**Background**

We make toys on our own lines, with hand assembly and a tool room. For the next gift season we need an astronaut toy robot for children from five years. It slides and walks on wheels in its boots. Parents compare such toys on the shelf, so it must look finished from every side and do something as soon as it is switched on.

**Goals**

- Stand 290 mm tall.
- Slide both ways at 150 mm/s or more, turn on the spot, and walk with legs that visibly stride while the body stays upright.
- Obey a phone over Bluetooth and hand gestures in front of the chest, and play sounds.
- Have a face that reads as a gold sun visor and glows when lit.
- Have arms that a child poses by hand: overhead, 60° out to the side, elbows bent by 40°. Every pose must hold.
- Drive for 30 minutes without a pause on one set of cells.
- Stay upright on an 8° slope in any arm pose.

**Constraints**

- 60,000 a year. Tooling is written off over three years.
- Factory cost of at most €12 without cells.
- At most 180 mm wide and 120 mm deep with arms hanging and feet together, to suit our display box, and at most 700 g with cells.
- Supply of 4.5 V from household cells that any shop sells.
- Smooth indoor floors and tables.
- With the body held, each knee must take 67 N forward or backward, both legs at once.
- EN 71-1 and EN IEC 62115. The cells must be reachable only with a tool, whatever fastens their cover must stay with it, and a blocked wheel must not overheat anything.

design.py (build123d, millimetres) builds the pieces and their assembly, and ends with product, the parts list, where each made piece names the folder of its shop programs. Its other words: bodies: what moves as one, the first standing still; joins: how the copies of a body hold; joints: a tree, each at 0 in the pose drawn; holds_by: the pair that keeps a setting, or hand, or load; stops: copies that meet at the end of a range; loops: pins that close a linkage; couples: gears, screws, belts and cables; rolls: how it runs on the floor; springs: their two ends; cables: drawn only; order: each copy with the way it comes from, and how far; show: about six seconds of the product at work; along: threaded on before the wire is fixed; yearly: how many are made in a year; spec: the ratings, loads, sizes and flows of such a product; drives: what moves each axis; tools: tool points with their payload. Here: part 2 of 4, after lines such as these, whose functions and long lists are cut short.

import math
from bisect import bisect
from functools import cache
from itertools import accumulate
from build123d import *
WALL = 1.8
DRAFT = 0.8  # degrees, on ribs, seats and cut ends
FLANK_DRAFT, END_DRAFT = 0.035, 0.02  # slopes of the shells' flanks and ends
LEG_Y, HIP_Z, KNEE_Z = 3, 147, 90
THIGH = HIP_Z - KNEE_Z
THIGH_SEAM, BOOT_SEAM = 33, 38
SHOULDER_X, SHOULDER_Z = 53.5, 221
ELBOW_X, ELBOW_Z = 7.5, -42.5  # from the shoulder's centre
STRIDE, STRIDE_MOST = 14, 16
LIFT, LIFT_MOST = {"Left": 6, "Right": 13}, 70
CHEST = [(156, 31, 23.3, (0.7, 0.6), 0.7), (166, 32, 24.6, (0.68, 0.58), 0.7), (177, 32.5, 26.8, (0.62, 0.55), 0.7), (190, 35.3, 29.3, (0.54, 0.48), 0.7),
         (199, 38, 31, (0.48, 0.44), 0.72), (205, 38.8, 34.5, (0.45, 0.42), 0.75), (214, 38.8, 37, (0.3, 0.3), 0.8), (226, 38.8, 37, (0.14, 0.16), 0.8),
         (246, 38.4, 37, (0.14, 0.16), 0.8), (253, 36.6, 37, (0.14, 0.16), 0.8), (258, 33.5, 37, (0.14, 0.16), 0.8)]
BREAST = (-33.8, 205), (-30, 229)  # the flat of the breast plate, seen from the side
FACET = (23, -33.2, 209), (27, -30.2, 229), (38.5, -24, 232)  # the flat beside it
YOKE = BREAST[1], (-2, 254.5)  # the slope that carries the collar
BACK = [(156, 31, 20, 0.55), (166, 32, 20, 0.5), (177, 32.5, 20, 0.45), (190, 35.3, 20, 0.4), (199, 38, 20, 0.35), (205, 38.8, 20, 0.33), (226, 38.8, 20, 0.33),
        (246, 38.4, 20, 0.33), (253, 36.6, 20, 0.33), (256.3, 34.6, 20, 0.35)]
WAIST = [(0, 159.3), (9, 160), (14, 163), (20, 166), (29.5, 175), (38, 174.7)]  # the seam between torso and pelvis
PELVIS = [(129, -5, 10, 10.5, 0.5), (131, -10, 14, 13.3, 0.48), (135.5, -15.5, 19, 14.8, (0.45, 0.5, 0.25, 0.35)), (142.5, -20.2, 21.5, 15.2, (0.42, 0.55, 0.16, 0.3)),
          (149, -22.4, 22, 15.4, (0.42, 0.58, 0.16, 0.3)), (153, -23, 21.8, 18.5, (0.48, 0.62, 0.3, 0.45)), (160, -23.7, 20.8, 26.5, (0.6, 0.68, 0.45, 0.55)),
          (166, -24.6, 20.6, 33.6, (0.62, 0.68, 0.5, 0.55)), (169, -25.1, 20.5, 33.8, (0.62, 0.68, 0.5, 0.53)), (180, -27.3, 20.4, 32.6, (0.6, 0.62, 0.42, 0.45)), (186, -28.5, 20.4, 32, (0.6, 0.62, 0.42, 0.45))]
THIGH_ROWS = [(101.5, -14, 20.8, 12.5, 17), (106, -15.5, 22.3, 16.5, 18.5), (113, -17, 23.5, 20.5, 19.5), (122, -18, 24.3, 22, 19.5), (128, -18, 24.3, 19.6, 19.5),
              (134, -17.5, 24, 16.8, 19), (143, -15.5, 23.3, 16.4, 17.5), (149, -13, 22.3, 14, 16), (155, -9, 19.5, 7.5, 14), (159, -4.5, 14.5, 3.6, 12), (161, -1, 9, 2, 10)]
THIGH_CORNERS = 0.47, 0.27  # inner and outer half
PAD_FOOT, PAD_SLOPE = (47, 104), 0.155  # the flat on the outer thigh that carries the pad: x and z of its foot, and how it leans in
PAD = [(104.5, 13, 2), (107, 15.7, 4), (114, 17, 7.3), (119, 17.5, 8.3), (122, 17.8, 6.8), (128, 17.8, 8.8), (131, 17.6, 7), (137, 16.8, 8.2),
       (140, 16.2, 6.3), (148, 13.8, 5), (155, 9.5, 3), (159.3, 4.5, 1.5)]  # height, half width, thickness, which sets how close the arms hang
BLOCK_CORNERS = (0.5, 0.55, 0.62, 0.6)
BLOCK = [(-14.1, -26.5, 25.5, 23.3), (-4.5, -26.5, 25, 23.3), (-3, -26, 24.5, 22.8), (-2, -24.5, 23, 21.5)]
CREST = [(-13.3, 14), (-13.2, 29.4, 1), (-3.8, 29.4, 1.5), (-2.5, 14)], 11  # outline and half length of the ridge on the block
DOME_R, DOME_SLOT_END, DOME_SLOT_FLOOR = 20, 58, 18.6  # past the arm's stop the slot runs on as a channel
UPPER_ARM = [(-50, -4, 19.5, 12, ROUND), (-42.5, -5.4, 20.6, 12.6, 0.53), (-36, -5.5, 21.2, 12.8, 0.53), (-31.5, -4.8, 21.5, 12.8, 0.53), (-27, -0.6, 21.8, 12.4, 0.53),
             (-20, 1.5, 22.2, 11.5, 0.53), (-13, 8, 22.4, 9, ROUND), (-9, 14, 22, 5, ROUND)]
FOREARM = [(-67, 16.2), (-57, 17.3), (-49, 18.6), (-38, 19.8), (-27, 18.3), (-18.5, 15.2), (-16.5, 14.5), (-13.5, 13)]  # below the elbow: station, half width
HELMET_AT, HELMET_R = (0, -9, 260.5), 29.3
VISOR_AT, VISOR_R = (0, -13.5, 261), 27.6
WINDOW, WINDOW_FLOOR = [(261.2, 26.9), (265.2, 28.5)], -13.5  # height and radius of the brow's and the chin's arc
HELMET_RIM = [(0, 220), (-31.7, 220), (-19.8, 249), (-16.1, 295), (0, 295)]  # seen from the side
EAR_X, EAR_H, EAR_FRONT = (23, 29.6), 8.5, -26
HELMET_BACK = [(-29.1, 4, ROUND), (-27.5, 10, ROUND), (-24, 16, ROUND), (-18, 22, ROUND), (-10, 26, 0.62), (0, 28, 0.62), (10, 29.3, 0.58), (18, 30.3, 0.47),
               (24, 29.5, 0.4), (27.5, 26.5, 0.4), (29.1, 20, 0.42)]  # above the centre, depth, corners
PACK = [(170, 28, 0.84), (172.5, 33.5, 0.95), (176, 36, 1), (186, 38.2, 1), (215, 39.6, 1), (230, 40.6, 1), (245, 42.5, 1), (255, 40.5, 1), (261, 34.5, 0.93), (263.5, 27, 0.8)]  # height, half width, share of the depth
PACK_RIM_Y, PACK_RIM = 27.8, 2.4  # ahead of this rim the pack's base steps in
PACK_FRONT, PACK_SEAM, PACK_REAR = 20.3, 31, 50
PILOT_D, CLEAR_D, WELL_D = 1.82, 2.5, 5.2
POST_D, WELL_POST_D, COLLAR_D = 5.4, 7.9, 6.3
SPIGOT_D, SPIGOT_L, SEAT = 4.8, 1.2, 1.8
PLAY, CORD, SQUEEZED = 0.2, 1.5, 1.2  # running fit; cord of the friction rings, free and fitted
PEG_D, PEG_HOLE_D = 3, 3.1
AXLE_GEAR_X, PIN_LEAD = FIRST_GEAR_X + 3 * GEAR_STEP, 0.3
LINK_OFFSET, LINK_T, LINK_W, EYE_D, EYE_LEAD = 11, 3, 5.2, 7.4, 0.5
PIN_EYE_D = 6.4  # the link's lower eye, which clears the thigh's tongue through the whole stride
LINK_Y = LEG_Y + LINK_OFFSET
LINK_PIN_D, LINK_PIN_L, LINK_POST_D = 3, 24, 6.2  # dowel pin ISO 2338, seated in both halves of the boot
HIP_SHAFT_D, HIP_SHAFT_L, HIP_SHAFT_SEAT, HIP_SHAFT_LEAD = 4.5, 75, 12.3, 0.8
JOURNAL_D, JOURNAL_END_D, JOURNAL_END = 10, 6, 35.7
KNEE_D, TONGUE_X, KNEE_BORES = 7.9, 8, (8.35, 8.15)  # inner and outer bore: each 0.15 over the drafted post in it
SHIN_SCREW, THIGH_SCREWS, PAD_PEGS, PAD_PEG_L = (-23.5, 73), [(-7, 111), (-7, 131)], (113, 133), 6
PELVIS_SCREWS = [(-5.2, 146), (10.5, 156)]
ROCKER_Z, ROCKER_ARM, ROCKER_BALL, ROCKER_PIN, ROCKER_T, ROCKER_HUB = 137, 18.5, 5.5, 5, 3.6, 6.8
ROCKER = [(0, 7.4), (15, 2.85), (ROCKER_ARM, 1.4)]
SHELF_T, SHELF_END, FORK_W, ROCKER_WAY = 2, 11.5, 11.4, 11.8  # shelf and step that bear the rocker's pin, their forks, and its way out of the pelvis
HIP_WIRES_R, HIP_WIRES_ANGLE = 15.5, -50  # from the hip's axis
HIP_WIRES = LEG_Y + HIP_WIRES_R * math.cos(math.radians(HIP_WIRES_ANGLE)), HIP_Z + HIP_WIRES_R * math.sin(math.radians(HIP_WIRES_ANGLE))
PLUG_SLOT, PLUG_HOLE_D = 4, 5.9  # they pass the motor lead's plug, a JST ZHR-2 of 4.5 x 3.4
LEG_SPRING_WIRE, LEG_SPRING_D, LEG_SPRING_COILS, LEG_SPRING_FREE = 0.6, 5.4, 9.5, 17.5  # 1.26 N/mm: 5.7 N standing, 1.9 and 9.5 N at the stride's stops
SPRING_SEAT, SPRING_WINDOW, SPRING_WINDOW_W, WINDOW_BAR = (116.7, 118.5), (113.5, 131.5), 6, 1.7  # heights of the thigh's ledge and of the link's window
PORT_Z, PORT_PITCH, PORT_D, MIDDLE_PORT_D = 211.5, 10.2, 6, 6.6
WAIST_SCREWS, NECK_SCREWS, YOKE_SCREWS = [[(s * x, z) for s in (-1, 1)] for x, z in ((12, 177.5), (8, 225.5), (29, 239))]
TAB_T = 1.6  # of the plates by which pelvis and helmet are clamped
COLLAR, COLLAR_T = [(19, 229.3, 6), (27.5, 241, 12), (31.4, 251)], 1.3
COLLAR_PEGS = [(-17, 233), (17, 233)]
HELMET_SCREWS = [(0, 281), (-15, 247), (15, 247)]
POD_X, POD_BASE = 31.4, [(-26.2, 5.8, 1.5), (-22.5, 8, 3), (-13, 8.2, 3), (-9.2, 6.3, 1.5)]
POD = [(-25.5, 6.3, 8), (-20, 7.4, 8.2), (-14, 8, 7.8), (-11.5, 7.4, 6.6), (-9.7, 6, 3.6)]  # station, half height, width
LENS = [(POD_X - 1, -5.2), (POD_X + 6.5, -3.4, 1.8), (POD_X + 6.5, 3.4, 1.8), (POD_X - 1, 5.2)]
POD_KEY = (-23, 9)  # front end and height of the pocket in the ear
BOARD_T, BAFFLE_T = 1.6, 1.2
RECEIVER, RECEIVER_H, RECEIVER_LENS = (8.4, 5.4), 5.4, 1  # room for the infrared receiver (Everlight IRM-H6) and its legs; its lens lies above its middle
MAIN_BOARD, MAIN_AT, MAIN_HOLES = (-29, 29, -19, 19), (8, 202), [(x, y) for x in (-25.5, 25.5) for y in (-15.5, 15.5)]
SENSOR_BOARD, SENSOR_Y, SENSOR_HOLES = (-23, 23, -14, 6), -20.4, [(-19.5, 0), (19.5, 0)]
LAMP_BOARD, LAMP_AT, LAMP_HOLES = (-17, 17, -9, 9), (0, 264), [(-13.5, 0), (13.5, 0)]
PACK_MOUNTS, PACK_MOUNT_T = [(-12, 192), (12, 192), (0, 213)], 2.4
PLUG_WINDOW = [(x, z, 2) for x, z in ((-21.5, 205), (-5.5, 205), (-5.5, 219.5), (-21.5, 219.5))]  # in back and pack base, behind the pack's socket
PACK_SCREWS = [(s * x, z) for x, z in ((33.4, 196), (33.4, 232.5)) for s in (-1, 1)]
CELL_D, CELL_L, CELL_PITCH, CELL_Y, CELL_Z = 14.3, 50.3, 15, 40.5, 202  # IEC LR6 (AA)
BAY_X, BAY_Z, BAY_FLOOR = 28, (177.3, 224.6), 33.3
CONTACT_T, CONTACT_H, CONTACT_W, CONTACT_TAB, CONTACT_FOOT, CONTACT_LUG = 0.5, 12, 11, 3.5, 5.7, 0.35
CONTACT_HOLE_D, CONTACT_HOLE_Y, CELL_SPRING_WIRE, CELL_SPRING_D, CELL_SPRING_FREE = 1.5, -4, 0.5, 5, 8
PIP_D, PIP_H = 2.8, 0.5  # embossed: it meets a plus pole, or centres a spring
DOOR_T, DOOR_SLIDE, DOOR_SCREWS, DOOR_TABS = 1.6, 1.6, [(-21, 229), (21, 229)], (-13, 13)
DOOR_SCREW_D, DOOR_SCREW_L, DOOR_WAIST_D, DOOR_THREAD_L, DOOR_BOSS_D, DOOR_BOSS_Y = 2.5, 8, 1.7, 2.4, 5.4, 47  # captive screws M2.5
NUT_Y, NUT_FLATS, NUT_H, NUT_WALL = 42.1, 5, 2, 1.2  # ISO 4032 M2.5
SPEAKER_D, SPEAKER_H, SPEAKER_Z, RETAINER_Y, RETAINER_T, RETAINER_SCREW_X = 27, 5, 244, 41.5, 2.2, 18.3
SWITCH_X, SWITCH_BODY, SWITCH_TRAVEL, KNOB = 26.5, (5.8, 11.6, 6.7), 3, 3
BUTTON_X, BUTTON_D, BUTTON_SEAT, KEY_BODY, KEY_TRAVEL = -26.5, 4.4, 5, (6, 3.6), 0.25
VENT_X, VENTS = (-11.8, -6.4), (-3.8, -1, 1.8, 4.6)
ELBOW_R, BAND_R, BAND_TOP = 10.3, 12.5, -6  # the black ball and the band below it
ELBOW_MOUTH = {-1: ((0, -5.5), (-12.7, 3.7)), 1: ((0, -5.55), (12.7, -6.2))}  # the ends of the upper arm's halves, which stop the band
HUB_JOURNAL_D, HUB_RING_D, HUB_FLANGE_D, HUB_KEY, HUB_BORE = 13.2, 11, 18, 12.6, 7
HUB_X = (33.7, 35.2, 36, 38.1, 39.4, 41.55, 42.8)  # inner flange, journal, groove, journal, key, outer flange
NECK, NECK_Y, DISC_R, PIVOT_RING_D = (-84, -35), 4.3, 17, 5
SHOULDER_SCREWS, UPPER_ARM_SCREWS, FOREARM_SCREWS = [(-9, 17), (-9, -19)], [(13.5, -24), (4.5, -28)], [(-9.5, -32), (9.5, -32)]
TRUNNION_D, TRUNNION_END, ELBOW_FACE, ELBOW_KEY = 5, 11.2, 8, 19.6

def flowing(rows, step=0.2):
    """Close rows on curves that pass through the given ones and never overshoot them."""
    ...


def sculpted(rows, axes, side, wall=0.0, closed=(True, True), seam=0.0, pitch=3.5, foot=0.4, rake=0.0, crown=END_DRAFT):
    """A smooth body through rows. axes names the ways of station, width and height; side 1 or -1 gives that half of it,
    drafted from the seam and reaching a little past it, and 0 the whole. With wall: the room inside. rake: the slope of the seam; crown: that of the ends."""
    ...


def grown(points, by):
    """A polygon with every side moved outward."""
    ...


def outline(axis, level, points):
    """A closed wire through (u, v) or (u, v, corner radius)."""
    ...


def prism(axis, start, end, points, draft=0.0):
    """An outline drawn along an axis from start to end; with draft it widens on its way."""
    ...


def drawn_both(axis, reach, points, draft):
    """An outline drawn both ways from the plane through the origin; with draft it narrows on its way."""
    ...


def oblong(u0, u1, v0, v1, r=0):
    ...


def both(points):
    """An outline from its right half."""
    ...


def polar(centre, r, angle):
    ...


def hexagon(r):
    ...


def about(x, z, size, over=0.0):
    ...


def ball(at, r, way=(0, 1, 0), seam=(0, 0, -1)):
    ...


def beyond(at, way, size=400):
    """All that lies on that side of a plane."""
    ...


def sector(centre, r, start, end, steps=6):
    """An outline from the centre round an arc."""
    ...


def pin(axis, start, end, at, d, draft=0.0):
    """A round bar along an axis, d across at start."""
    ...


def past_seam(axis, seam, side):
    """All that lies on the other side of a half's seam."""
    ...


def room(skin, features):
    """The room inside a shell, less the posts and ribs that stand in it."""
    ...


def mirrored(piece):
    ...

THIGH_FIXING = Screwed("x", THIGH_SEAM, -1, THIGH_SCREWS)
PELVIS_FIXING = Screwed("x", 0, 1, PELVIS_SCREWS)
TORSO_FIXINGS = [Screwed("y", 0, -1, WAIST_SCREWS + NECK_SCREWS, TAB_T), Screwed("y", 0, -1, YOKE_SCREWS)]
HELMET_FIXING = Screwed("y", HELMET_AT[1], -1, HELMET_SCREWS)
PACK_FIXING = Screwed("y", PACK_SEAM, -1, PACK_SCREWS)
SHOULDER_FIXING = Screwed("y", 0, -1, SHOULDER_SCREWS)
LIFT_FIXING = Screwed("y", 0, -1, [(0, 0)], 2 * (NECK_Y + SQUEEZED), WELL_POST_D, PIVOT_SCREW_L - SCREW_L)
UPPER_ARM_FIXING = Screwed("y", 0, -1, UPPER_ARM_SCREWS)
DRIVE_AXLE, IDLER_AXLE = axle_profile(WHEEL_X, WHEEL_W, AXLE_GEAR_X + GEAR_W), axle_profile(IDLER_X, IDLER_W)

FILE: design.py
HIP_SHAFT = [(u, s * v) for s in (-1, 1) for u, v in [(HIP_SHAFT_D / 2, HIP_SHAFT_L / 2 - HIP_SHAFT_LEAD), (HIP_SHAFT_D / 2 - HIP_SHAFT_LEAD, HIP_SHAFT_L / 2), (0, HIP_SHAFT_L / 2)][::s]]


def steel_pin(profile):
    # Its knurls are rolled on, and not drawn
    with BuildPart() as part:
        with BuildSketch(Plane.XZ):
            Polygon(*profile, align=None)
        revolve(axis=Axis.Z)
    return part.part


def make_drive_axle():
    return steel_pin(DRIVE_AXLE)


def make_idler_axle():
    return steel_pin(IDLER_AXLE)


def make_hip_shaft():
    return steel_pin(HIP_SHAFT)


# ---------------------------------------------------------------- Thighs
def off_pad_flat(inset=0.0):
    out = Vector(1, 0, PAD_SLOPE).normalized()
    return Vector(PAD_FOOT[0], 0, PAD_FOOT[1]) - out * inset, out


def pad_flat(z):
    return PAD_FOOT[0] - PAD_SLOPE * (z - PAD_FOOT[1])


def thigh_skin(side, wall=0.0):
    outer = side > 0
    body = sculpted([(z, front, back, depths[outer], THIGH_CORNERS[outer]) for z, front, back, *depths in THIGH_ROWS], "zyx", side, wall, seam=THIGH_SEAM, pitch=3)
    if outer:
        body = body.cut(beyond(*off_pad_flat(wall)))
    tongue = [(-6.5, KNEE_Z - 6.8, 5), (LEG_Y + 6.8, KNEE_Z - 6.8, 6), (LEG_Y + 6.8, 106), (-8, 106)]
    return body.fuse(prism("x", THIGH_SEAM + side * (TONGUE_X - wall), THIGH_SEAM - side * (1 + wall / 4), grown(tongue, -0.8 * wall), 1))


def arc_slot(start, end, radius, width, angle, middle=0):
    """Along x: the way of a pin or wire by the hip while the thigh swings by angle each way."""

    def section(x, w):
        spot = lambda r, a, turn=0: Vector(x, *polar(polar((LEG_Y, HIP_Z), radius, middle + a), r, middle + a + turn))
        arcs = [[spot(w, a) for a in (-angle, 0, angle)], [spot(w, angle, t) for t in (0, 90, 180)], [spot(-w, a) for a in (angle, 0, -angle)], [spot(w, -angle, t) for t in (180, 270, 360)]]
        return Wire([Edge.make_three_point_arc(*a) for a in arcs])

    return Solid.make_loft([section(start, width / 2 - 0.1), section(end, width / 2 + 0.12)], ruled=True)


def thigh_half(side):
    x = lambda depth: THIGH_SEAM + side * depth
    skin, hip, (ledge_low, ledge_top) = thigh_skin(side), (LEG_Y, HIP_Z), SPRING_SEAT
    window = grown(oblong(LEG_Y - ROCKER_BALL / 2, LEG_Y + ROCKER_BALL / 2, ROCKER_Z - ROCKER_BALL / 2 - 0.7, ROCKER_Z + ROCKER_BALL / 2 + 0.2), 0.06)
    ledge_y = LINK_Y - SPRING_WINDOW_W / 2 + 0.15, LINK_Y + SPRING_WINDOW_W / 2 - 0.65
    ledge = lambda end: prism("x", x(-LEG_SPRING_D / 2 + 0.2), end, oblong(*ledge_y, ledge_low, ledge_top), 0.55)
    with BuildPart() as part:
        add(skin)
        inside = THIGH_FIXING.posts(side) + [pin("x", x(-2), x(25), hip, JOURNAL_D + 3.4 if side < 0 else 12, 0.55)]
        inside.append(prism("x", x(LEG_SPRING_D / 2 + 0.3), x(25), oblong(LINK_Y - 0.8, LINK_Y + 0.4, ledge_low + 0.5, 137 if side > 0 else SPRING_WINDOW[1]), 0.55))  # keeps the spring in the link's window
        if side > 0:
            inside.append(pin("x", x(LINK_T / 2 + 0.3), x(25), (LINK_Y, 137.5), 3.2, 0.55))  # guides the link
            inside += [pin("x", pad_flat(z) - PAD_PEG_L, x(25), (LEG_Y, z), 2 * PEG_D, 0.55) for z in PAD_PEGS]
        else:
            inside.append(arc_slot(x(LINK_T / 2 + 0.3), x(25), LINK_OFFSET - 0.8, HIP_SHAFT_D + 5, STRIDE_MOST - 5))  # the stride's stop
            inside += [ledge(x(25)), prism("x", ROCKER_ARM + 2.2, x(25), grown([*window[:2], *((y, z + 2) for y, z in window[2:])], 1.3), 1)]
        add(room(thigh_skin(side, WALL), inside), mode=Mode.SUBTRACT)
        add(past_seam("x", THIGH_SEAM, side), mode=Mode.SUBTRACT)
        if side < 0:
            add([*THIGH_FIXING.spigots(side), ledge(x(25)) & beyond((x(1), LINK_Y, ledge_top), (1, 0, 0))])
            add([pin("x", x(-1), x(25), hip, JOURNAL_D + PLAY, 0.55), arc_slot(x(8), x(22), HIP_WIRES_R, PLUG_SLOT, STRIDE_MOST - 1, HIP_WIRES_ANGLE), prism("x", x(10), x(25), window, 0.55)], mode=Mode.SUBTRACT)
            add(prism("x", ROCKER_ARM - 1, x(19), window, 25), mode=Mode.SUBTRACT)  # leads the rocker's ball in
            add(arc_slot(x(1), x(25), LINK_OFFSET, HIP_SHAFT_D + 0.6, STRIDE_MOST - math.degrees(0.22 / LINK_OFFSET)), mode=Mode.SUBTRACT)
        else:
            add([pin("x", x(-1), x(5), hip, JOURNAL_END_D + PLAY), pin("x", JOURNAL_END - PLAY, x(20), hip, 8.8, 1)], mode=Mode.SUBTRACT)
            flats = (PEG_D - 0.09) / math.sqrt(3)  # hexagons, whose flats the pad's pegs crush
            add([prism("x", pad_flat(z) - PAD_PEG_L - 0.1, x(20), [(LEG_Y + u, z + v) for u, v in hexagon(flats)], 0.55) for z in PAD_PEGS], mode=Mode.SUBTRACT)
        add(THIGH_FIXING.holes(side, skin), mode=Mode.SUBTRACT)
        add(pin("x", x(-1), x(TONGUE_X + 1), (LEG_Y, KNEE_Z), KNEE_BORES[side > 0]), mode=Mode.SUBTRACT)
        # Ways out for the link and the motor wires
        add([prism("x", x(LINK_T / 2 + 0.8), x(-1), oblong(LINK_Y - 3.6, LINK_Y + 3.2, 99, 105), 1), prism("x", x(2.5), x(-1), oblong(-5, 0, 80, KNEE_Z - 3), 1)], mode=Mode.SUBTRACT)
    return part.part


@cache
def make_left_outer_thigh():
    return thigh_half(1)


@cache
def make_left_inner_thigh():
    return thigh_half(-1)


def make_right_outer_thigh():
    return mirrored(make_left_outer_thigh())


def make_right_inner_thigh():
    return mirrored(make_left_inner_thigh())


def make_thigh_pad():
    """Built about the leg's middle, y = 0."""
    skin = lambda wall: sculpted([(z, -w, w, h, 0.48) for z, w, h in PAD], "zyx", 1, wall, seam=pad_flat(0), pitch=1.8, rake=-PAD_SLOPE)
    at, out = off_pad_flat()
    with BuildPart() as part:
        add(skin(0))
        add(room(skin(1.6), [pin("x", pad_flat(z) - 3, 60, (0, z), PEG_D + 0.6, 0.55) for z in PAD_PEGS]), mode=Mode.SUBTRACT)
        add(beyond(at, -out), mode=Mode.SUBTRACT)
        for z in PAD_PEGS:
            tip = pad_flat(z) - PAD_PEG_L
            add([pin("x", tip + PIN_LEAD, pad_flat(z) + 1, (0, z), PEG_D, 0.55), pin("x", tip + PIN_LEAD, tip, (0, z), PEG_D, -45)])
    return part.part


def make_leg_link():
    """Its top eye is at the origin. The thigh's ledge stands in its window, and holds it there against the spring until it is pinned."""
    low, high = (z - HIP_Z for z in SPRING_WINDOW)
    bar, wide = LINK_W / 2, SPRING_WINDOW_W / 2 + WINDOW_BAR
    with BuildPart() as part:
        with BuildSketch(Plane.YZ):
            Polygon(*both([(bar, -THIGH), (bar, low - 5), (wide, low - 1.5), (wide, high + 1.5), (bar, high + 5), (bar, 0)]), align=None)
            Circle(EYE_D / 2)
            with Locations((0, -THIGH)):
                Circle(PIN_EYE_D / 2)
            with Locations((0, (low + high) / 2)):
                RectangleRounded(SPRING_WINDOW_W, high - low, 0.3, mode=Mode.SUBTRACT)
            Circle((HIP_SHAFT_D + PLAY) / 2, mode=Mode.SUBTRACT)
            with Locations((0, -THIGH)):
                Circle((LINK_PIN_D + PLAY / 2) / 2, mode=Mode.SUBTRACT)
        extrude(amount=LINK_T / 2, both=True)
        chamfer([edge for edge in part.edges().filter_by(GeomType.CIRCLE) if edge.is_closed], EYE_LEAD)
    return part.part


def leg_spring_foot(stride):
    """In the thigh's frame: where the spring stands on the ledge."""
    return Vector(THIGH_SEAM, LEG_Y + LINK_OFFSET * math.cos(math.radians(stride)), SPRING_SEAT[1])


def leg_spring_length(stride):
    """From the ledge up to the top of the link's window."""
    return round(SPRING_WINDOW[1] + LINK_OFFSET * math.sin(math.radians(stride)) - SPRING_SEAT[1], 2)


def coil(outer, wire, length):
    with BuildPart() as part:
        with BuildSketch():
            Circle(outer / 2)
            Circle(outer / 2 - wire, mode=Mode.SUBTRACT)
        extrude(amount=length)
    return part.part


def make_left_leg_spring():
    return coil(LEG_SPRING_D, LEG_SPRING_WIRE, leg_spring_length(STRIDE))


def make_right_leg_spring():
    return coil(LEG_SPRING_D, LEG_SPRING_WIRE, leg_spring_length(-STRIDE))


# ---------------------------------------------------------------- Pelvis
def below_waist(lift=0.0):
    return drawn_both("y", 35, both([*((x, z + lift) for x, z in WAIST), (WAIST[-1][0], 100)]), DRAFT)


def pelvis_half(side):
    skin_of = lambda wall: sculpted(PELVIS, "zyx", side, wall, (True, False), pitch=3)
    skin, hip, shaft, x = skin_of(0), (LEG_Y, HIP_Z), (LINK_Y, HIP_Z), lambda depth: side * depth
    (_, screw_z), reach = WAIST_SCREWS[1], WAIST_SCREWS[1][0] + SPIGOT_D / 2 + 0.1
    gable = prism("y", -3, 3, both([(18, screw_z + 8), (30.2, WAIST[-1][1] + 0.2), (30.2, 150)]))
    # The rocker's pin lies wholly in two forks of the left half, which reach past the seam; shelf and step of the right half shut them
    step, shelf, fork = ROCKER_Z - ROCKER_HUB / 2 - PLAY, ROCKER_Z + ROCKER_HUB / 2 + PLAY, (ROCKER_PIN + PLAY) / 2
    start = x(-2) if side > 0 else x(fork + 0.1)
    with BuildPart() as part:
        add(skin)
        add([pin("x", x(THIGH_SEAM - PLAY - EYE_LEAD), x(14.5), hip, JOURNAL_D - 0.05, 0.55), pin("x", x(THIGH_SEAM - PLAY), x(THIGH_SEAM - PLAY - EYE_LEAD), hip, JOURNAL_D - 0.05 - 2 * EYE_LEAD, 45)])
        add([pin("x", x(JOURNAL_END - EYE_LEAD), x(THIGH_SEAM - 1), hip, JOURNAL_END_D), pin("x", x(JOURNAL_END), x(JOURNAL_END - EYE_LEAD), hip, JOURNAL_END_D - 2 * EYE_LEAD, 45)])
        inside = PELVIS_FIXING.posts(side) + [pin("x", x(HIP_SHAFT_SEAT), x(20), shaft, HIP_SHAFT_D + 3.4, 1), pin("x", x(8), x(20), hip, JOURNAL_D - 1.4, 1)]
        inside += [prism("x", start, x(20), shape, 0.55) for shape in (oblong(-25, SHELF_END, shelf, shelf + SHELF_T), oblong(-4, 14, 125, step - 0.05))]
        inside += [prism("x", x(depth), x(20), oblong(y - 2.4, y + 2.4, shelf + 1, z), 0.55) for depth, (y, z) in ((8.3, hip), (fork + 0.4, PELVIS_SCREWS[0]))]
        inside.append(prism("x", x(-2), x(36), oblong(0.17 - TAB_T / 2, TAB_T / 2 - 0.17, 163, 190), 0.55))  # the plate that the torso's screws clamp
        add(room(skin_of(WALL), inside), mode=Mode.SUBTRACT)
        add(past_seam("x", 0, side), mode=Mode.SUBTRACT)
        add(below_waist(-0.1).fuse(gable.cut(beyond((0, 0, screw_z + 7), (side * 0.02, 0, 1)))), mode=Mode.INTERSECT)
        add(prism("y", -3, 3, [(x(-1), screw_z - 2.7), (x(reach), screw_z - 2.5, 2.4), (x(reach), screw_z + 2.5, 2.4), (x(-1), screw_z + 2.7)]), mode=Mode.SUBTRACT)
        if side > 0:
            add([prism("x", -fork, 0.5, about(LEG_Y, z, (FORK_W, SHELF_T - 0.2))) for z in (step - SHELF_T / 2, shelf + SHELF_T / 2)])
            add([prism("x", 0, -4, about(LEG_Y, ROCKER_Z, (2 * fork, 2 * (shelf + SHELF_T + 0.3 - ROCKER_Z))), 0.55),
                 pin("z", step - SHELF_T - 0.3, shelf + SHELF_T + 0.3, (0, LEG_Y), 2 * fork)], mode=Mode.SUBTRACT)
        add(PELVIS_FIXING.spigots(side))
        add(PELVIS_FIXING.holes(side, skin), mode=Mode.SUBTRACT)
        add([pin("x", x(28.8), x(7), hip, 4.8, 0.55), pin("x", x(26), x(40), hip, 1.9, 0.55), pin("x", x(8), x(25), HIP_WIRES, PLUG_HOLE_D, 1)], mode=Mode.SUBTRACT)
        add(pin("x", x(5), x(25), shaft, HIP_SHAFT_D + (-0.04 if side > 0 else 0.08)), mode=Mode.SUBTRACT)
        add(prism("x", x(10), x(20), about(LEG_Y, ROCKER_Z, (ROCKER_WAY, ROCKER_BALL + PLAY)), 0.55), mode=Mode.SUBTRACT)
    return part.part


def make_left_pelvis():
    return pelvis_half(1)


def make_right_pelvis():
    return pelvis_half(-1)


def make_rocker():
    with BuildPart() as part:
        with BuildSketch():
            Polygon(*both([*ROCKER, *((x, -y) for x, y in ROCKER[::-1])]), align=None)
        extrude(amount=ROCKER_T / 2, both=True)
        Cylinder(ROCKER_PIN / 2 + 1, ROCKER_HUB)
        Cylinder(ROCKER_PIN / 2, ROCKER_HUB + 2 * SHELF_T + 0.4)
        add([ball((s * ROCKER_ARM, 0, 0), ROCKER_BALL / 2, (0, 0, 1), (s, 0, 0)) for s in (-1, 1)])
        add(beyond((ROCKER_ARM + ROCKER_BALL / 2 - 0.45, 0, 0), (1, 0, 0)), mode=Mode.SUBTRACT)  # a flat for the gate
        Hole(1)
    return part.part


# ---------------------------------------------------------------- Torso
def facing(a, b, c):
    """A point and the forward normal of the plane through three points."""
    a, b, c = Vector(a), Vector(b), Vector(c)
    normal = (b - a).cross(c - a).normalized()
    return a, normal if normal.Y < 0 else -normal


def slope_of(line):
    (y0, z0), (y1, z1) = line
    return facing((0, y0, z0), (1, y0, z0), (0, y1, z1))


def off_flat(flat, out=0.0):
    at, normal = flat
    return beyond(at + normal * out, normal)


def about_middle(rows):
    return [(z, -w, w, *rest) for z, w, *rest in rows]


def chest_skin(wall=0.0):
    body = sculpted(about_middle(CHEST), "zxy", -1, wall, (False, True), pitch=3)
    for flat in (slope_of(YOKE), slope_of(BREAST), *(facing(*((s * x, y, z) for x, y, z in FACET)) for s in (-1, 1))):
        body = body.cut(off_flat(flat, -wall))
    return body


def back_skin(wall=0.0):
    return sculpted(about_middle(BACK), "zxy", 1, wall, (False, True), pitch=4)


def board_points(holes, z):
    return [(u, z + v) for u, v in holes]


def torso_half(side, skin_of, posts):
    """The shell with its screw posts and the seats of the shoulder hubs."""
    skin, seat = skin_of(0), HUB_X[1] + PLAY
    inside = posts + [post for fixing in TORSO_FIXINGS for post in fixing.posts(side)]
    inside += [prism("y", -side * 2, side * 40, oblong(*sorted((s * seat, s * 42)), SHOULDER_Z - 9.5, SHOULDER_Z + 9.5), 0.55) for s in (-1, 1)]
    with BuildPart() as part:
        add(skin)
        add(room(skin_of(WALL), inside), mode=Mode.SUBTRACT)
        add([past_seam("y", 0, side), below_waist()], mode=Mode.SUBTRACT)
        add([pin("x", s * 34, s * 42, (0, SHOULDER_Z), HUB_JOURNAL_D + PLAY) for s in (-1, 1)], mode=Mode.SUBTRACT)
        if side < 0:
            add([spigot for fixing in TORSO_FIXINGS for spigot in fixing.spigots(side)])
        add([hole for fixing in TORSO_FIXINGS for hole in fixing.holes(side, skin)], mode=Mode.SUBTRACT)
    return part.part


PORTS = [(k * PORT_PITCH, PORT_D if k else MIDDLE_PORT_D) for k in (-1, 0, 1)]


def breast_y(z):
    (y0, z0), (y1, z1) = BREAST
    return y0 + (y1 - y0) * (z - z0) / (z1 - z0)


def make_chest():
    seats, posts_end = board_points(SENSOR_HOLES, PORT_Z), SENSOR_Y - BAFFLE_T
    with BuildPart() as part:
        add(torso_half(-1, chest_skin, [pin("y", posts_end, -40, p, POST_D, 0.55) for p in seats]))
        add(helmet_room(), mode=Mode.SUBTRACT)
        add([pin("y", posts_end + 0.1, posts_end - 8, p, PILOT_D, -0.55) for p in seats], mode=Mode.SUBTRACT)
        add([pin("y", breast_y(PORT_Z) + 2.6, breast_y(PORT_Z) - 1, (x, PORT_Z), d - 1.6, 20) for x, d in PORTS], mode=Mode.SUBTRACT)
        add([pin("y", -21, -34, p, PEG_HOLE_D, 0.55) for p in COLLAR_PEGS], mode=Mode.SUBTRACT)
    return part.part


def make_back():
    level, seats = MAIN_AT[0], board_points(MAIN_HOLES, MAIN_AT[1])
    posts = [pin("y", level, 30, p, POST_D - 0.4, 0.55) for p in seats] + [pin("y", 13, 30, p, POST_D, 0.55) for p in PACK_MOUNTS]
    with BuildPart() as part:
        add(torso_half(1, back_skin, posts))
        add(helmet_back_skin(over=0.4).cut(beyond((0, 0, BACK[-1][0] - 9), (0, 0, -1))), mode=Mode.SUBTRACT)
        add([pin("y", PACK_FRONT, PACK_FRONT - 1.5, p, 8, 10) for p in PACK_MOUNTS])
        add([pin("y", level - 0.1, level + 7.1, p, PILOT_D, -0.55) for p in seats], mode=Mode.SUBTRACT)
        add([pin("y", PACK_FRONT + 0.1, 12, p, PILOT_D, -0.55) for p in PACK_MOUNTS] + [prism("y", 15, 22, PLUG_WINDOW, 1)], mode=Mode.SUBTRACT)
    return part.part


def make_collar():
    yoke, shape = slope_of(YOKE), both(COLLAR)
    with BuildPart() as part:
        add(prism("y", 0, -40, shape, -DRAFT))
        add([off_flat(yoke, COLLAR_T + 0.5), beyond(yoke[0], -yoke[1])], mode=Mode.SUBTRACT)
        add(prism("y", 0, -40, grown([*shape[:2], (shape[2][0] + 0.6, 257), (-shape[2][0] - 0.6, 257), *shape[4:]], -2.2), DRAFT) & off_flat(yoke, COLLAR_T), mode=Mode.SUBTRACT)
        add([pin("y", -20.8, -32, p, PEG_D - 0.05, 0.55).cut(off_flat(yoke, 0.5)) for p in COLLAR_PEGS])
        add([helmet_room(-0.3), beyond((0, -10.2, 247), yoke[1].cross(Vector(1, 0, 0)))], mode=Mode.SUBTRACT)
    return part.part


def make_baffle():
    """It keeps the light of the two emitters from the receiver; its origin lies on the sensor board, behind the middle port."""
    reach = breast_y(PORT_Z) + WALL + 0.1 - SENSOR_Y
    with BuildPart() as part:
        with BuildSketch(Plane.XZ):
            SlotCenterToCenter(SENSOR_HOLES[1][0] - SENSOR_HOLES[0][0], 9.6)
            with Locations(*SENSOR_HOLES):
                Circle(CLEAR_D / 2, mode=Mode.SUBTRACT)
        extrude(amount=BAFFLE_T)
        add([pin("y", -0.5, reach - 2, (x, 0), 8.7, -0.55) for x, _ in PORTS])
        add(prism("y", -0.5, -RECEIVER_H - BAFFLE_T, about(0, -RECEIVER_LENS, (RECEIVER[0] + 4.4, RECEIVER[1]), 1.05), -0.55))
        add([pin("y", 0.1, reach - 3, (x, 0), 6.4, -0.55) for x, _ in PORTS] + [prism("y", -RECEIVER_H, 0.1, about(0, -RECEIVER_LENS, RECEIVER), 0.55)], mode=Mode.SUBTRACT)
        add(beyond((0, reach, 0), slope_of(BREAST)[1]), mode=Mode.SUBTRACT)
    return part.part


# ---------------------------------------------------------------- Helmet
def helmet_room(less=0.0):
    """What the helmet takes out of chest and collar."""
    r, (_, y, z) = HELMET_R + 0.5 + less, HELMET_AT
    with BuildPart() as part:
        with BuildSketch():
            with BuildLine():
                Polyline((r, y), (r + 0.3, 2), (0, 2), (0, y - r))
                CenterArc((0, y), r, -90, 90)
            make_face()
        revolve(axis=Axis.Y)
    ears = prism("y", -27, 2, oblong(-EAR_X[1] - 0.3, EAR_X[1] + 0.3, z - EAR_H - 1.9, z + 5), DRAFT)
    return part.part.moved(Pos(0, 0, z) * Rot(0, -90, 0)).fuse(ears)

def helmet_back_skin(wall=0.0, over=0.0):
    rows = [(z, math.sqrt(HELMET_R ** 2 - z * z), depth, corners) for z, depth, corners in flowing(HELMET_BACK, 1.2)]
    return sculpted(about_middle([(HELMET_AT[2] + z, w + over, depth + over, corners) for z, w, depth, corners in rows]), "zxy", 1, wall, seam=HELMET_AT[1], pitch=3)


def window(inset, draft):
    """The visor's outline, drawn forward from the floor of the window: the overlap of two circles less the two ears."""
    start, end, (_, _, z) = WINDOW_FLOOR + (inset > 1), -45, HELMET_AT
    ear = [(EAR_X[0], z - EAR_H, 2), (35, z - EAR_H - 11), (35, z + EAR_H + 11), (EAR_X[0], z + EAR_H, 2)]
    brow, chin = (pin("y", start, end, (0, height), 2 * (r - inset), draft) for height, r in WINDOW)
    ears = [prism("y", start + 0.1, end - 1, grown([(s * p[0], *p[1:]) for p in ear], inset), -draft) for s in (-1, 1)]
    return (brow & chin).cut(*ears)


def ear_face(y):
    return EAR_X[1] + (y - HELMET_AT[1]) * FLANK_DRAFT


def make_helmet_front():
    (_, seam, z), floor = HELMET_AT, WINDOW_FLOOR
    ear = lambda s, y, outer, h: outline("y", y, [(s * 21, z - h - 2), (s * outer, z - h, 2), (s * outer, z + h, 2), (s * 21, z + h + 2)])
    ears = [Solid.make_loft([ear(s, seam + 0.5, EAR_X[1] + 0.02, EAR_H + 1.5), ear(s, EAR_FRONT - 1, ear_face(EAR_FRONT - 1), EAR_H - 0.7)], ruled=True)
            & pin("x", s * 32, s * 20, (seam, z), 2 * (seam - EAR_FRONT) - 1.4, 14) for s in (-1, 1)]
    hollow = pin("y", floor + 1.6, seam + 1, (0, z), 2 * (HELMET_R - WALL) - 0.6, 3)
    with BuildPart() as part:
        add([ball(HELMET_AT, HELMET_R) & prism("x", -40, 40, HELMET_RIM), *ears])
        add([past_seam("y", seam, -1), window(0, 1), room(hollow, HELMET_FIXING.posts(-1))], mode=Mode.SUBTRACT)
        add(HELMET_FIXING.spigots(-1) + [pin("y", floor - 3.2, floor + 0.5, p, POST_D - 0.6, 1) for p in HELMET_SCREWS])
        add([pin("y", seam + SPIGOT_L + 0.1, floor - 2, p, PILOT_D, -0.55) for p in HELMET_SCREWS] + [pin("y", floor - 1, seam, (0, z), 33, 1)], mode=Mode.SUBTRACT)
        add([prism("y", POD_KEY[0], seam + 1, oblong(*sorted((s * (EAR_X[0] + 1.9), s * 32)), z - POD_KEY[1] / 2, z + POD_KEY[1] / 2), 0.55) for s in (-1, 1)], mode=Mode.SUBTRACT)
    return part.part


def make_helmet_back():
    seam, skin = HELMET_AT[1], helmet_back_skin()
    (_, _), (neck_x, neck_z) = NECK_SCREWS
    neck = oblong(-neck_x - 6.2, neck_x + 6.2, neck_z - 6.2, 239, 2)
    seats = board_points(LAMP_HOLES, LAMP_AT[1])
    inside = HELMET_FIXING.posts(1) + [pin("y", LAMP_AT[0], 30, p, POST_D - 0.4, 0.55) for p in seats]
    with BuildPart() as part:
        add([skin, prism("y", TAB_T / 2, seam - 0.2, neck, 1)])
        add(room(helmet_back_skin(WALL).fuse(prism("y", -TAB_T / 2, seam - 0.6, grown(neck, -1.6), 1)), inside), mode=Mode.SUBTRACT)
        add(past_seam("y", seam, 1), mode=Mode.SUBTRACT)
        add(HELMET_FIXING.holes(1, skin) + [pin("y", -2, 2, p, SPIGOT_D + PLAY) for p in NECK_SCREWS], mode=Mode.SUBTRACT)
        add([pin("y", LAMP_AT[0] - 0.1, LAMP_AT[0] + 12, p, PILOT_D, -0.55) for p in seats], mode=Mode.SUBTRACT)
    return part.part


def make_visor():
    with BuildPart() as part:
        add(ball(VISOR_AT, VISOR_R) & window(0.08, -1.2))
        add(ball(VISOR_AT, VISOR_R - 1.5) & window(1.7, -1.2), mode=Mode.SUBTRACT)
    return part.part


def make_pod_base():
    """Pod, base and lens are built about the height of the helmet's centre."""
    seam, shape = HELMET_AT[1], [*POD_BASE, *((y, -z, r) for y, z, r in POD_BASE[::-1])]
    with BuildPart() as part:
        add(prism("x", POD_X, EAR_X[1] - 2, shape))
        add(beyond((EAR_X[1] + 0.02, seam, 0), (-1, FLANK_DRAFT, 0)), mode=Mode.SUBTRACT)
        add(prism("x", EAR_X[1] + 0.5, EAR_X[1] - 1.8, oblong(POD_KEY[0] + 0.1, seam - 1, 0.03 - POD_KEY[1] / 2, POD_KEY[1] / 2 - 0.03)))
    return part.part


def make_pod():
    skin = lambda wall: sculpted([(y, -w, w, h, (0.5, 0.55)) for y, w, h in POD], "yzx", 1, wall, seam=POD_X, pitch=2)
    with BuildPart() as part:
        add(skin(0))
        add([skin(1.3), past_seam("x", POD_X, 1), prism("y", POD[0][0] - 1, POD[0][0] + 2, grown(LENS, 0.05))], mode=Mode.SUBTRACT)
    return part.part


def make_pod_lens():
    front = POD[0][0] + 0.3
    with BuildPart() as part:
        add(prism("y", front, front + 1.3, LENS) & beyond((POD_X, 0, 0), (1, 0, 0)))
        add(prism("y", front + 0.2, front - 0.4, oblong(POD_X + 1.8, POD_X + 5.2, -2.4, 2.4, 1.4), -30))
    return part.part


# ---------------------------------------------------------------- Backpack
CELL_ROWS = [CELL_Z + k * CELL_PITCH for k in (-1, 0, 1)]
# Side of the bay, height, and the tabs' offsets
CONTACTS = [(1, CELL_ROWS[0], [0]), (-1, CELL_ROWS[2], [0]), (-1, CELL_Z - CELL_PITCH / 2, [-CELL_PITCH / 2, CELL_PITCH / 2]), (1, CELL_Z + CELL_PITCH / 2, [-CELL_PITCH / 2, CELL_PITCH / 2])]
DOOR_Y, DOOR_TOP = PACK_REAR - DOOR_T, DOOR_SCREWS[0][1] + 4.2
SPEAKER_Y = RETAINER_Y + SPEAKER_H


def pack_skin(side, wall=0.0):
    depth, corners = (PACK_REAR - PACK_SEAM + 2, (0.17, 0.5)) if side > 0 else (PACK_SEAM - PACK_FRONT - 0.3, (0.2, 0.68))
    body = sculpted([(z, -w, w, depth * share, corners) for z, w, share in PACK], "zxy", side, wall, seam=PACK_SEAM, pitch=3, crown=0.04)
    if side > 0:
        return body.cut(beyond((0, PACK_REAR - wall, 200), (0, 1, 0)))
    middle, half = (PACK[0][0] + PACK[-1][0]) / 2, (PACK[-1][0] - PACK[0][0]) / 2
    stepped = sculpted(about_middle([(z - PACK_RIM * (z - middle) / half, w - PACK_RIM, 16, 0.1) for z, w, _ in PACK]), "zxy", side, wall, seam=PACK_SEAM, pitch=3, crown=0.04)
    return body.cut(beyond((0, PACK_RIM_Y + wall, middle), (0, -1, 0)).cut(stepped))


def pack_webs(side, start, half):
    """They tie the screw posts to the side walls."""
    return [prism("y", PACK_SEAM - side * 2.5, PACK_SEAM + side * 22, oblong(*sorted((x * start, x * 1.4)), z - half, z + half), 0.55) for x, z in PACK_SCREWS]


def door_slot(at, width):
    x, z = at
    return oblong(x - width / 2, x + width / 2, z - width / 2, z + DOOR_SLIDE + width / 2, width / 2 - 0.3)


def make_pack_base():
    skin, seat = pack_skin(-1), PACK_FRONT + PACK_MOUNT_T
    with BuildPart() as part:
        add(skin)
        add(room(pack_skin(-1, WALL), PACK_FIXING.posts(-1) + pack_webs(-1, 1, 1) + [pin("y", seat, 18, p, 7, 10) for p in PACK_MOUNTS]), mode=Mode.SUBTRACT)
        add(past_seam("y", PACK_SEAM, -1), mode=Mode.SUBTRACT)
        add(PACK_FIXING.spigots(-1) + [pin("y", PACK_FRONT, PACK_FRONT + 1.5, p, 7, 10) for p in PACK_MOUNTS])
        add(PACK_FIXING.holes(-1, skin) + [pin("y", 19, 25, p, CLEAR_D) for p in PACK_MOUNTS] + [prism("y", 19, 26, PLUG_WINDOW, 1)], mode=Mode.SUBTRACT)
    return part.part


def make_pack():
    skin, wall_y, speaker = pack_skin(1), PACK_REAR - WALL, (0, SPEAKER_Z)
    bay, door = oblong(-BAY_X, BAY_X, *BAY_Z, 0.6), oblong(-BAY_X - 1.6, BAY_X + 1.6, BAY_Z[0] - 0.4, DOOR_TOP + DOOR_SLIDE + PLAY, 2)
    pockets = [(SWITCH_X, SWITCH_BODY[:2]), (BUTTON_X, KEY_BODY[:1] * 2)]
    inside = PACK_FIXING.posts(1) + [prism("y", BAY_FLOOR - 1.6, 52, grown(bay, 1.6), DRAFT), prism("y", DOOR_Y - 1.6, 52, oblong(-45, 45, 160, DOOR_TOP + 3), DRAFT)]
    inside += pack_webs(1, 0.87, 4.1)
    inside += [prism("y", RETAINER_Y + 0.1, 52, door_slot(p, DOOR_BOSS_D + 3), DRAFT) for p in DOOR_SCREWS] + [pin("y", RETAINER_Y + 2, 52, speaker, SPEAKER_D + 2.6, DRAFT)]
    inside += [pin("y", RETAINER_Y, 52, (s * RETAINER_SCREW_X, SPEAKER_Z), POST_D + 3, DRAFT) for s in (-1, 1)]
    inside += [prism("y", RETAINER_Y + 0.3, 52, about(x, SPEAKER_Z, size, 1.4), DRAFT) for x, size in pockets]
    with BuildPart() as part:
        add(skin)
        add(room(pack_skin(1, WALL), inside), mode=Mode.SUBTRACT)
        add(past_seam("y", PACK_SEAM, 1), mode=Mode.SUBTRACT)
        add(PACK_FIXING.holes(1, skin), mode=Mode.SUBTRACT)
        # Bay for three AA cells (IEC LR6), with cradles, contact slots and the door's seat
        cradles = [prism("y", BAY_FLOOR + 4.6, BAY_FLOOR - 1, oblong(-8, 8, z - CELL_PITCH / 2 - (0.7 if k else 3), z - CELL_PITCH / 2 + 0.7), 5) for k, z in enumerate(CELL_ROWS)]
        add([room(prism("y", BAY_FLOOR, 52, bay, DRAFT), cradles), prism("y", DOOR_Y, 52, door, DRAFT)], mode=Mode.SUBTRACT)
        add([prism("y", BAY_FLOOR - 2, BAY_FLOOR + 0.1, about(s * (BAY_X - CONTACT_T / 2 - 0.025), z + tab, (CONTACT_T + 0.04, CONTACT_TAB + 0.04))) for s, z, tabs in CONTACTS for tab in tabs], mode=Mode.SUBTRACT)
        add([prism("y", wall_y, PACK_SEAM, oblong(x - 3.3, x + 3.3, BAY_Z[0] - 2.4, BAY_Z[0] + 0.4), 2) for x in DOOR_TABS], mode=Mode.SUBTRACT)
        # The door's nuts lie in hexagons behind a wall; before it the door's bosses and screws slide with the door
        add([prism("y", NUT_Y + NUT_H, RETAINER_Y, [(x + v, z + u) for u, v in hexagon((NUT_FLATS + PLAY) / math.sqrt(3))], 0.55) for x, z in DOOR_SCREWS], mode=Mode.SUBTRACT)
        add([prism("y", y, 51, door_slot(p, d + 0.3), DRAFT) for p in DOOR_SCREWS for y, d in ((NUT_Y + NUT_H + NUT_WALL, DOOR_BOSS_D), (NUT_Y + NUT_H - 0.1, DOOR_SCREW_D))], mode=Mode.SUBTRACT)
        # Speaker seat and grille
        add([pin("y", SPEAKER_Y, 40, speaker, SPEAKER_D + PLAY, 0.55), pin("y", wall_y, 40, speaker, SPEAKER_D - 3, 1) & beyond((0, wall_y, DOOR_TOP + 3.4), (0, -0.02, 1))], mode=Mode.SUBTRACT)
        add([prism("y", wall_y - 1, 51, oblong(-w, w, SPEAKER_Z + z - 0.8, SPEAKER_Z + z + 0.8, 0.7)) for z, w in ((-3, 10), (0.5, 10.5), (4, 9.5), (7.5, 7))], mode=Mode.SUBTRACT)
        add([pin("y", RETAINER_Y - 0.1, wall_y, (s * RETAINER_SCREW_X, SPEAKER_Z), PILOT_D, -0.55) for s in (-1, 1)], mode=Mode.SUBTRACT)
        # Pockets of the switch and the key
        add([prism("y", wall_y, 40, about(x, SPEAKER_Z, size, 0.12), 0.55) for x, size in pockets], mode=Mode.SUBTRACT)
        add([prism("y", wall_y - 0.5, 51, about(SWITCH_X, SPEAKER_Z, (KNOB + 0.5, KNOB + SWITCH_TRAVEL + 0.5))), pin("y", wall_y - 0.5, 51, (BUTTON_X, SPEAKER_Z), BUTTON_D + 0.3)], mode=Mode.SUBTRACT)
    return part.part


def door(hole_d):
    low = BAY_Z[0] - 0.2
    with BuildPart() as part:
        add(prism("y", DOOR_Y, PACK_REAR, oblong(-BAY_X - 1.4, BAY_X + 1.4, low, DOOR_TOP, 1.8), -DRAFT))
        hook = [(DOOR_Y + 0.5, low + 2.2), (DOOR_Y - 1.7, low + 2), (DOOR_Y - 1.7, low - 1.4), (DOOR_Y - 0.8, low - 1.4), (DOOR_Y - 0.3, low - 0.8), (DOOR_Y - 0.3, low - 0.05), (DOOR_Y, low), (DOOR_Y + 0.5, low + 0.3)]
        add([prism("x", x - 3, x + 3, hook) for x in DOOR_TABS] + [pin("y", DOOR_BOSS_Y, DOOR_Y + 0.5, p, DOOR_BOSS_D, DRAFT) for p in DOOR_SCREWS])
        add([pin("y", DOOR_BOSS_Y - 1, 51, p, hole_d) for p in DOOR_SCREWS] + [pin("y", PACK_REAR - 1.5 - (DOOR_SCREW_D - hole_d) / 2, 51, p, hole_d, 45) for p in DOOR_SCREWS], mode=Mode.SUBTRACT)  # countersunk for ISO 7046
        add([prism("y", PACK_REAR - 0.4, 51, oblong(-9, 9, z - 0.6, z + 0.6, 0.5)) for z in (219, 222, 225)], mode=Mode.SUBTRACT)  # thumb grip
    return part.part


def make_battery_door():
    """Its bosses are tapped M2.5: a screw's thread goes through once, and its waist then keeps it in the door."""
    return door(DOOR_SCREW_D)


def make_retainer():
    """It holds speaker, switch, key and the door's nuts in their seats."""
    with BuildPart() as part:
        with BuildSketch():
            RectangleRounded(2 * SWITCH_X + 9, 14, 2)
            with Locations(*((x, z - SPEAKER_Z - 2.2) for x, z in DOOR_SCREWS)):
                RectangleRounded(6, 12, 1.5, align=(Align.CENTER, Align.MIN))
            with Locations((-RETAINER_SCREW_X, 0), (RETAINER_SCREW_X, 0)):
                Circle(CLEAR_D / 2, mode=Mode.SUBTRACT)
            with Locations((SWITCH_X, 0)):
                RectangleRounded(3, 9, 0.5, mode=Mode.SUBTRACT)
            with Locations((BUTTON_X, -2.2), (BUTTON_X, 2.2)):
                RectangleRounded(3, 2, 0.5, mode=Mode.SUBTRACT)
        extrude(amount=RETAINER_T)
    return part.part


def make_button():
    with BuildPart() as part:
        with BuildSketch(Plane.XZ):
            Polygon((0, 0), (2.9, 0), (2.9, 1.2), (BUTTON_D / 2, 1.2), (BUTTON_D / 2 - 0.05, 4.2), (BUTTON_D / 2 - 0.6, 4.6), (0, 4.7), align=None)
        revolve(axis=Axis.Z)
    return part.part


def contact_outline(tabs, staked):
    """x runs along the bay's end, y up from its floor. The tabs go in straight, and their edges are then staked out under the floor."""
    half = max(tabs) + CONTACT_W / 2
    lug = [(CONTACT_TAB / 2 + out * CONTACT_LUG, y) for out, y in ((0, -1.65), (1, -1.7), (1, -2.2), (-1, -2.6), (-1, -3.1), (0, -3.2))]
    edge = [(CONTACT_TAB / 2, 0, 0.3), *lug * staked, (CONTACT_TAB / 2, -CONTACT_FOOT, 1)]
    feet = [(t + s * u, *rest) for t in tabs for s in (-1, 1) for u, *rest in edge[::-s]]
    return [(-half, 0, 0.5), *feet, (half, 0, 0.5), (half, CONTACT_H, 2), (-half, CONTACT_H, 2)]


def contact(tabs, staked=True):
    with BuildPart() as part:
        extrude(Face(outline("z", 0, contact_outline(tabs, staked))), CONTACT_T, dir=(0, 0, 1))
        with Locations(*((t, CONTACT_HOLE_Y) for t in tabs)):
            Hole(CONTACT_HOLE_D / 2)
        pips = lambda level: [pin("z", level + PIP_H, level - 0.1, (t, CELL_Y - BAY_FLOOR), PIP_D, 45) for t in tabs]
        add(pips(CONTACT_T))
        add(pips(0), mode=Mode.SUBTRACT)
    return part.part


def make_end_contact():
    return contact(CONTACTS[0][2])


def make_link_contact():
    return contact(CONTACTS[2][2])


CELL_SPRING_L = round(2 * (BAY_X - CONTACT_T) - PIP_H - CELL_L, 1)


def make_cell_spring():
    return coil(CELL_SPRING_D, CELL_SPRING_WIRE, CELL_SPRING_L)


# ---------------------------------------------------------------- Arms: the left one, hanging, about the shoulder's centre
def turned(profile, axis="z"):
    """A round body from (radius, station) points, with its seam in the plane y = 0."""
    points = [(r, s) if axis == "z" else (s, r) for r, s in profile]
    return Solid.revolve(Face(outline("y", 0, points)), 360, Axis.Z if axis == "z" else Axis.X)


def hub_core():
    return pin("x", HUB_X[-1] - 1.5, HUB_X[0] - 25, (0, 0), HUB_BORE, 1)


def make_shoulder_hub():
    """Flanges taper by 3 degrees, so that they leave the mould."""
    start, journal, groove, land, key, cap, end = HUB_X
    r, ring, flange = HUB_JOURNAL_D / 2, HUB_RING_D / 2, HUB_FLANGE_D / 2
    with BuildPart() as part:
        add(turned([(0, start - 0.45), (flange, start), (flange, journal - 0.12), (r, journal), (r, groove - 0.06), (ring, groove), (ring, land), (r, land + 0.06),
                    (r, key - 0.25), (0, key + 0.1)], "x"))
        add(prism("x", key - 0.5, cap + 0.5, hexagon(HUB_KEY / 2)))
        add(turned([(0, cap - 0.3), (flange - 1, cap + 0.12), (flange - 1, end), (0, end + 0.45)], "x"))
        add(hub_core(), mode=Mode.SUBTRACT)
    return part.part


def shoulder_skin(side, wall=0.0):
    dome = ball((0, 0, 0), DOME_R - wall, seam=(-1, 0, 0)).cut(beyond((-8, 0, 0), (-1, 0, 0)), past_seam("y", -side * (0.3 + wall / 2), side))
    ridge, reach = CREST
    inset = [(x + wall * (1 if x < -9 else -1), z - wall, *r) for x, z, *r in ridge]
    crest = Solid.make_loft([outline("y", side * depth, [(x + (narrower / 2 if x < -9 else -narrower), z - drop * (z > 20), *r) for x, z, *r in inset])
                             for depth, narrower, drop in ((-0.2 - wall / 4, 0, 0), (reach - wall / 2, 0.6, 1.2), (reach + 5 - wall, 1.4, 9))], ruled=True)
    return sculpted([(*row, BLOCK_CORNERS) for row in BLOCK], "xzy", side, wall, pitch=1.5).fuse(dome, crest)


def shoulder_half(side):
    skin, y = shoulder_skin(side), lambda depth: side * depth
    face = BLOCK[0][0]
    webs = [prism("y", y(-2), y(25), oblong(face - 1, x, z - 2.9 - side * 1.3, z + 2.9 + side * 1.3), 0.55) for x, z in SHOULDER_SCREWS]
    stop = NECK[1] + LIFT_MOST
    channel = lambda wall, draft: prism("y", y(NECK_Y + 0.3 + wall), y(-1), sector((0, 0), 30, stop - 3, DOME_SLOT_END + 4 * wall, 2), draft).cut(
        pin("y", y(-2), y(9), (0, 0), 2 * (DOME_SLOT_FLOOR - wall), draft))
    with BuildPart() as part:
        add(skin.cut(channel(0, 1)))
        add(room(shoulder_skin(side, WALL), SHOULDER_FIXING.posts(side) + LIFT_FIXING.posts(side) + webs + [channel(1.1, -1)]), mode=Mode.SUBTRACT)
        add(past_seam("y", 0, side), mode=Mode.SUBTRACT)
        add(prism("y", y(NECK_Y + 0.3), y(-1), sector((0, 0), 30, NECK[0], stop, 3), 1), mode=Mode.SUBTRACT)
        add(prism("x", face - 1, face + 3, hexagon(HUB_KEY / 2 + 0.03)), mode=Mode.SUBTRACT)
        if side < 0:
            add(SHOULDER_FIXING.spigots(side) + LIFT_FIXING.spigots(side))
            add([prism("y", -18.5, -30, oblong(*VENT_X, z - 0.8, z + 0.8, 0.6), 1) for z in VENTS], mode=Mode.SUBTRACT)
        add(SHOULDER_FIXING.holes(side, skin) + LIFT_FIXING.holes(side, skin), mode=Mode.SUBTRACT)
    return part.part


def upper_arm_skin(side, wall=0.0):
    """The arm, and the tongue by which it hangs in the shoulder."""
    body = sculpted(UPPER_ARM, "zxy", side, wall, (False, True), pitch=3).cut(pin("y", -side * 2, side * 20, (0, 0), 2 * (DOME_R + 0.5 + wall), 1.5))
    start, end = side * (NECK_Y - wall), -side * (0.3 + wall / 4)
    tongue = [prism("y", start, end, grown([polar((0, 0), r, a) for r, a in ((3, NECK[0]), (24 + 1.5 * wall, NECK[0]), (24 + 1.5 * wall, sum(NECK) / 2), (24 + 1.5 * wall, NECK[1]), (6, NECK[1]))], -0.15 - wall), 1)]
    if not wall:
        tongue += [pin("y", start, end, (0, 0), 2 * DISC_R, 1) & prism("y", side * 5, -side, sector((-6, 0), 40, -76, 25, 3), 1), pin("y", start, end, (0, 0), 15, 1)]
    return body.fuse(*tongue)


def upper_arm_half(side):
    skin, y = upper_arm_skin(side), lambda depth: side * depth
    pads = [prism("y", y(-2), y(20), oblong(*sorted((ELBOW_X + s * (ELBOW_FACE + SQUEEZED), ELBOW_X + s * 20)), ELBOW_Z - 9, ELBOW_Z + 5), 0.55) for s in (-1, 1)]
    (y0, z0), (y1, z1) = ELBOW_MOUTH[side]
    with BuildPart() as part:
        add(skin)
        add(room(upper_arm_skin(side, WALL), UPPER_ARM_FIXING.posts(side) + pads), mode=Mode.SUBTRACT)
        add([past_seam("y", 0, side), beyond((0, y0, ELBOW_Z + z0), Vector(0, z1 - z0, y0 - y1) * side)], mode=Mode.SUBTRACT)
        add(prism("y", y(NECK_Y - WALL), y(-1), [polar((0, 0), r, a) for r, a in ((6, -25), (15, -25), (15, 0), (15, 25), (6, 35))], 1), mode=Mode.SUBTRACT)
        add(pin("y", y(-1), y(6), (0, 0), SPIGOT_D + 0.35, -0.55), mode=Mode.SUBTRACT)
        add(pin("x", ELBOW_X - TRUNNION_END - PLAY, ELBOW_X + TRUNNION_END + PLAY, (0, ELBOW_Z), TRUNNION_D + PLAY), mode=Mode.SUBTRACT)
        if side < 0:
            add(UPPER_ARM_FIXING.spigots(side))
        add(UPPER_ARM_FIXING.holes(side, skin), mode=Mode.SUBTRACT)
    return part.part


def elbow_core():
    return turned([(0, 6.5), (3, 6.5), (5.4, 3.5), (5.9, -6), (6.9, -10), (7.4, -40), (0, -40)])


def make_elbow():
    """About the elbow's axis, like forearm, cuff and hand."""
    top, neck = FOREARM[-1][0], FOREARM[-1][0] - WALL - 0.35
    with BuildPart() as part:
        add(ball((0, 0, 0), ELBOW_R, (1, 0, 0)) & turned([(0, -ELBOW_FACE - 0.16), (12, 0.46 - ELBOW_FACE), (12, ELBOW_FACE - 0.46), (0, ELBOW_FACE + 0.16)], "x"))
        add(turned([(0, -TRUNNION_END - 0.1), (TRUNNION_D / 2, -TRUNNION_END), (TRUNNION_D / 2, TRUNNION_END), (0, TRUNNION_END + 0.1)], "x"))
        add(turned([(0, BAND_TOP + 0.3), (BAND_R - 0.6, BAND_TOP - 0.32), (BAND_R, BAND_TOP - 1), (BAND_R, top + 0.35), (0, top - 0.3)]))
        add(prism("z", top + 1, neck - 0.6, [(b, a) for a, b in hexagon(ELBOW_KEY / 2)]))
        add(turned([(0, neck + 0.5), (ELBOW_KEY / 2 + 1, neck - 0.08), (ELBOW_KEY / 2 + 1, neck - 1.4), (0, neck - 2)]))
        add(elbow_core(), mode=Mode.SUBTRACT)
    return part.part


def below_cuff(line, lift=0.0, draft=DRAFT):
    return drawn_both("y", 25, [*((x, z + lift) for x, z in line), (line[-1][0], -75), (line[0][0], -75)], draft)
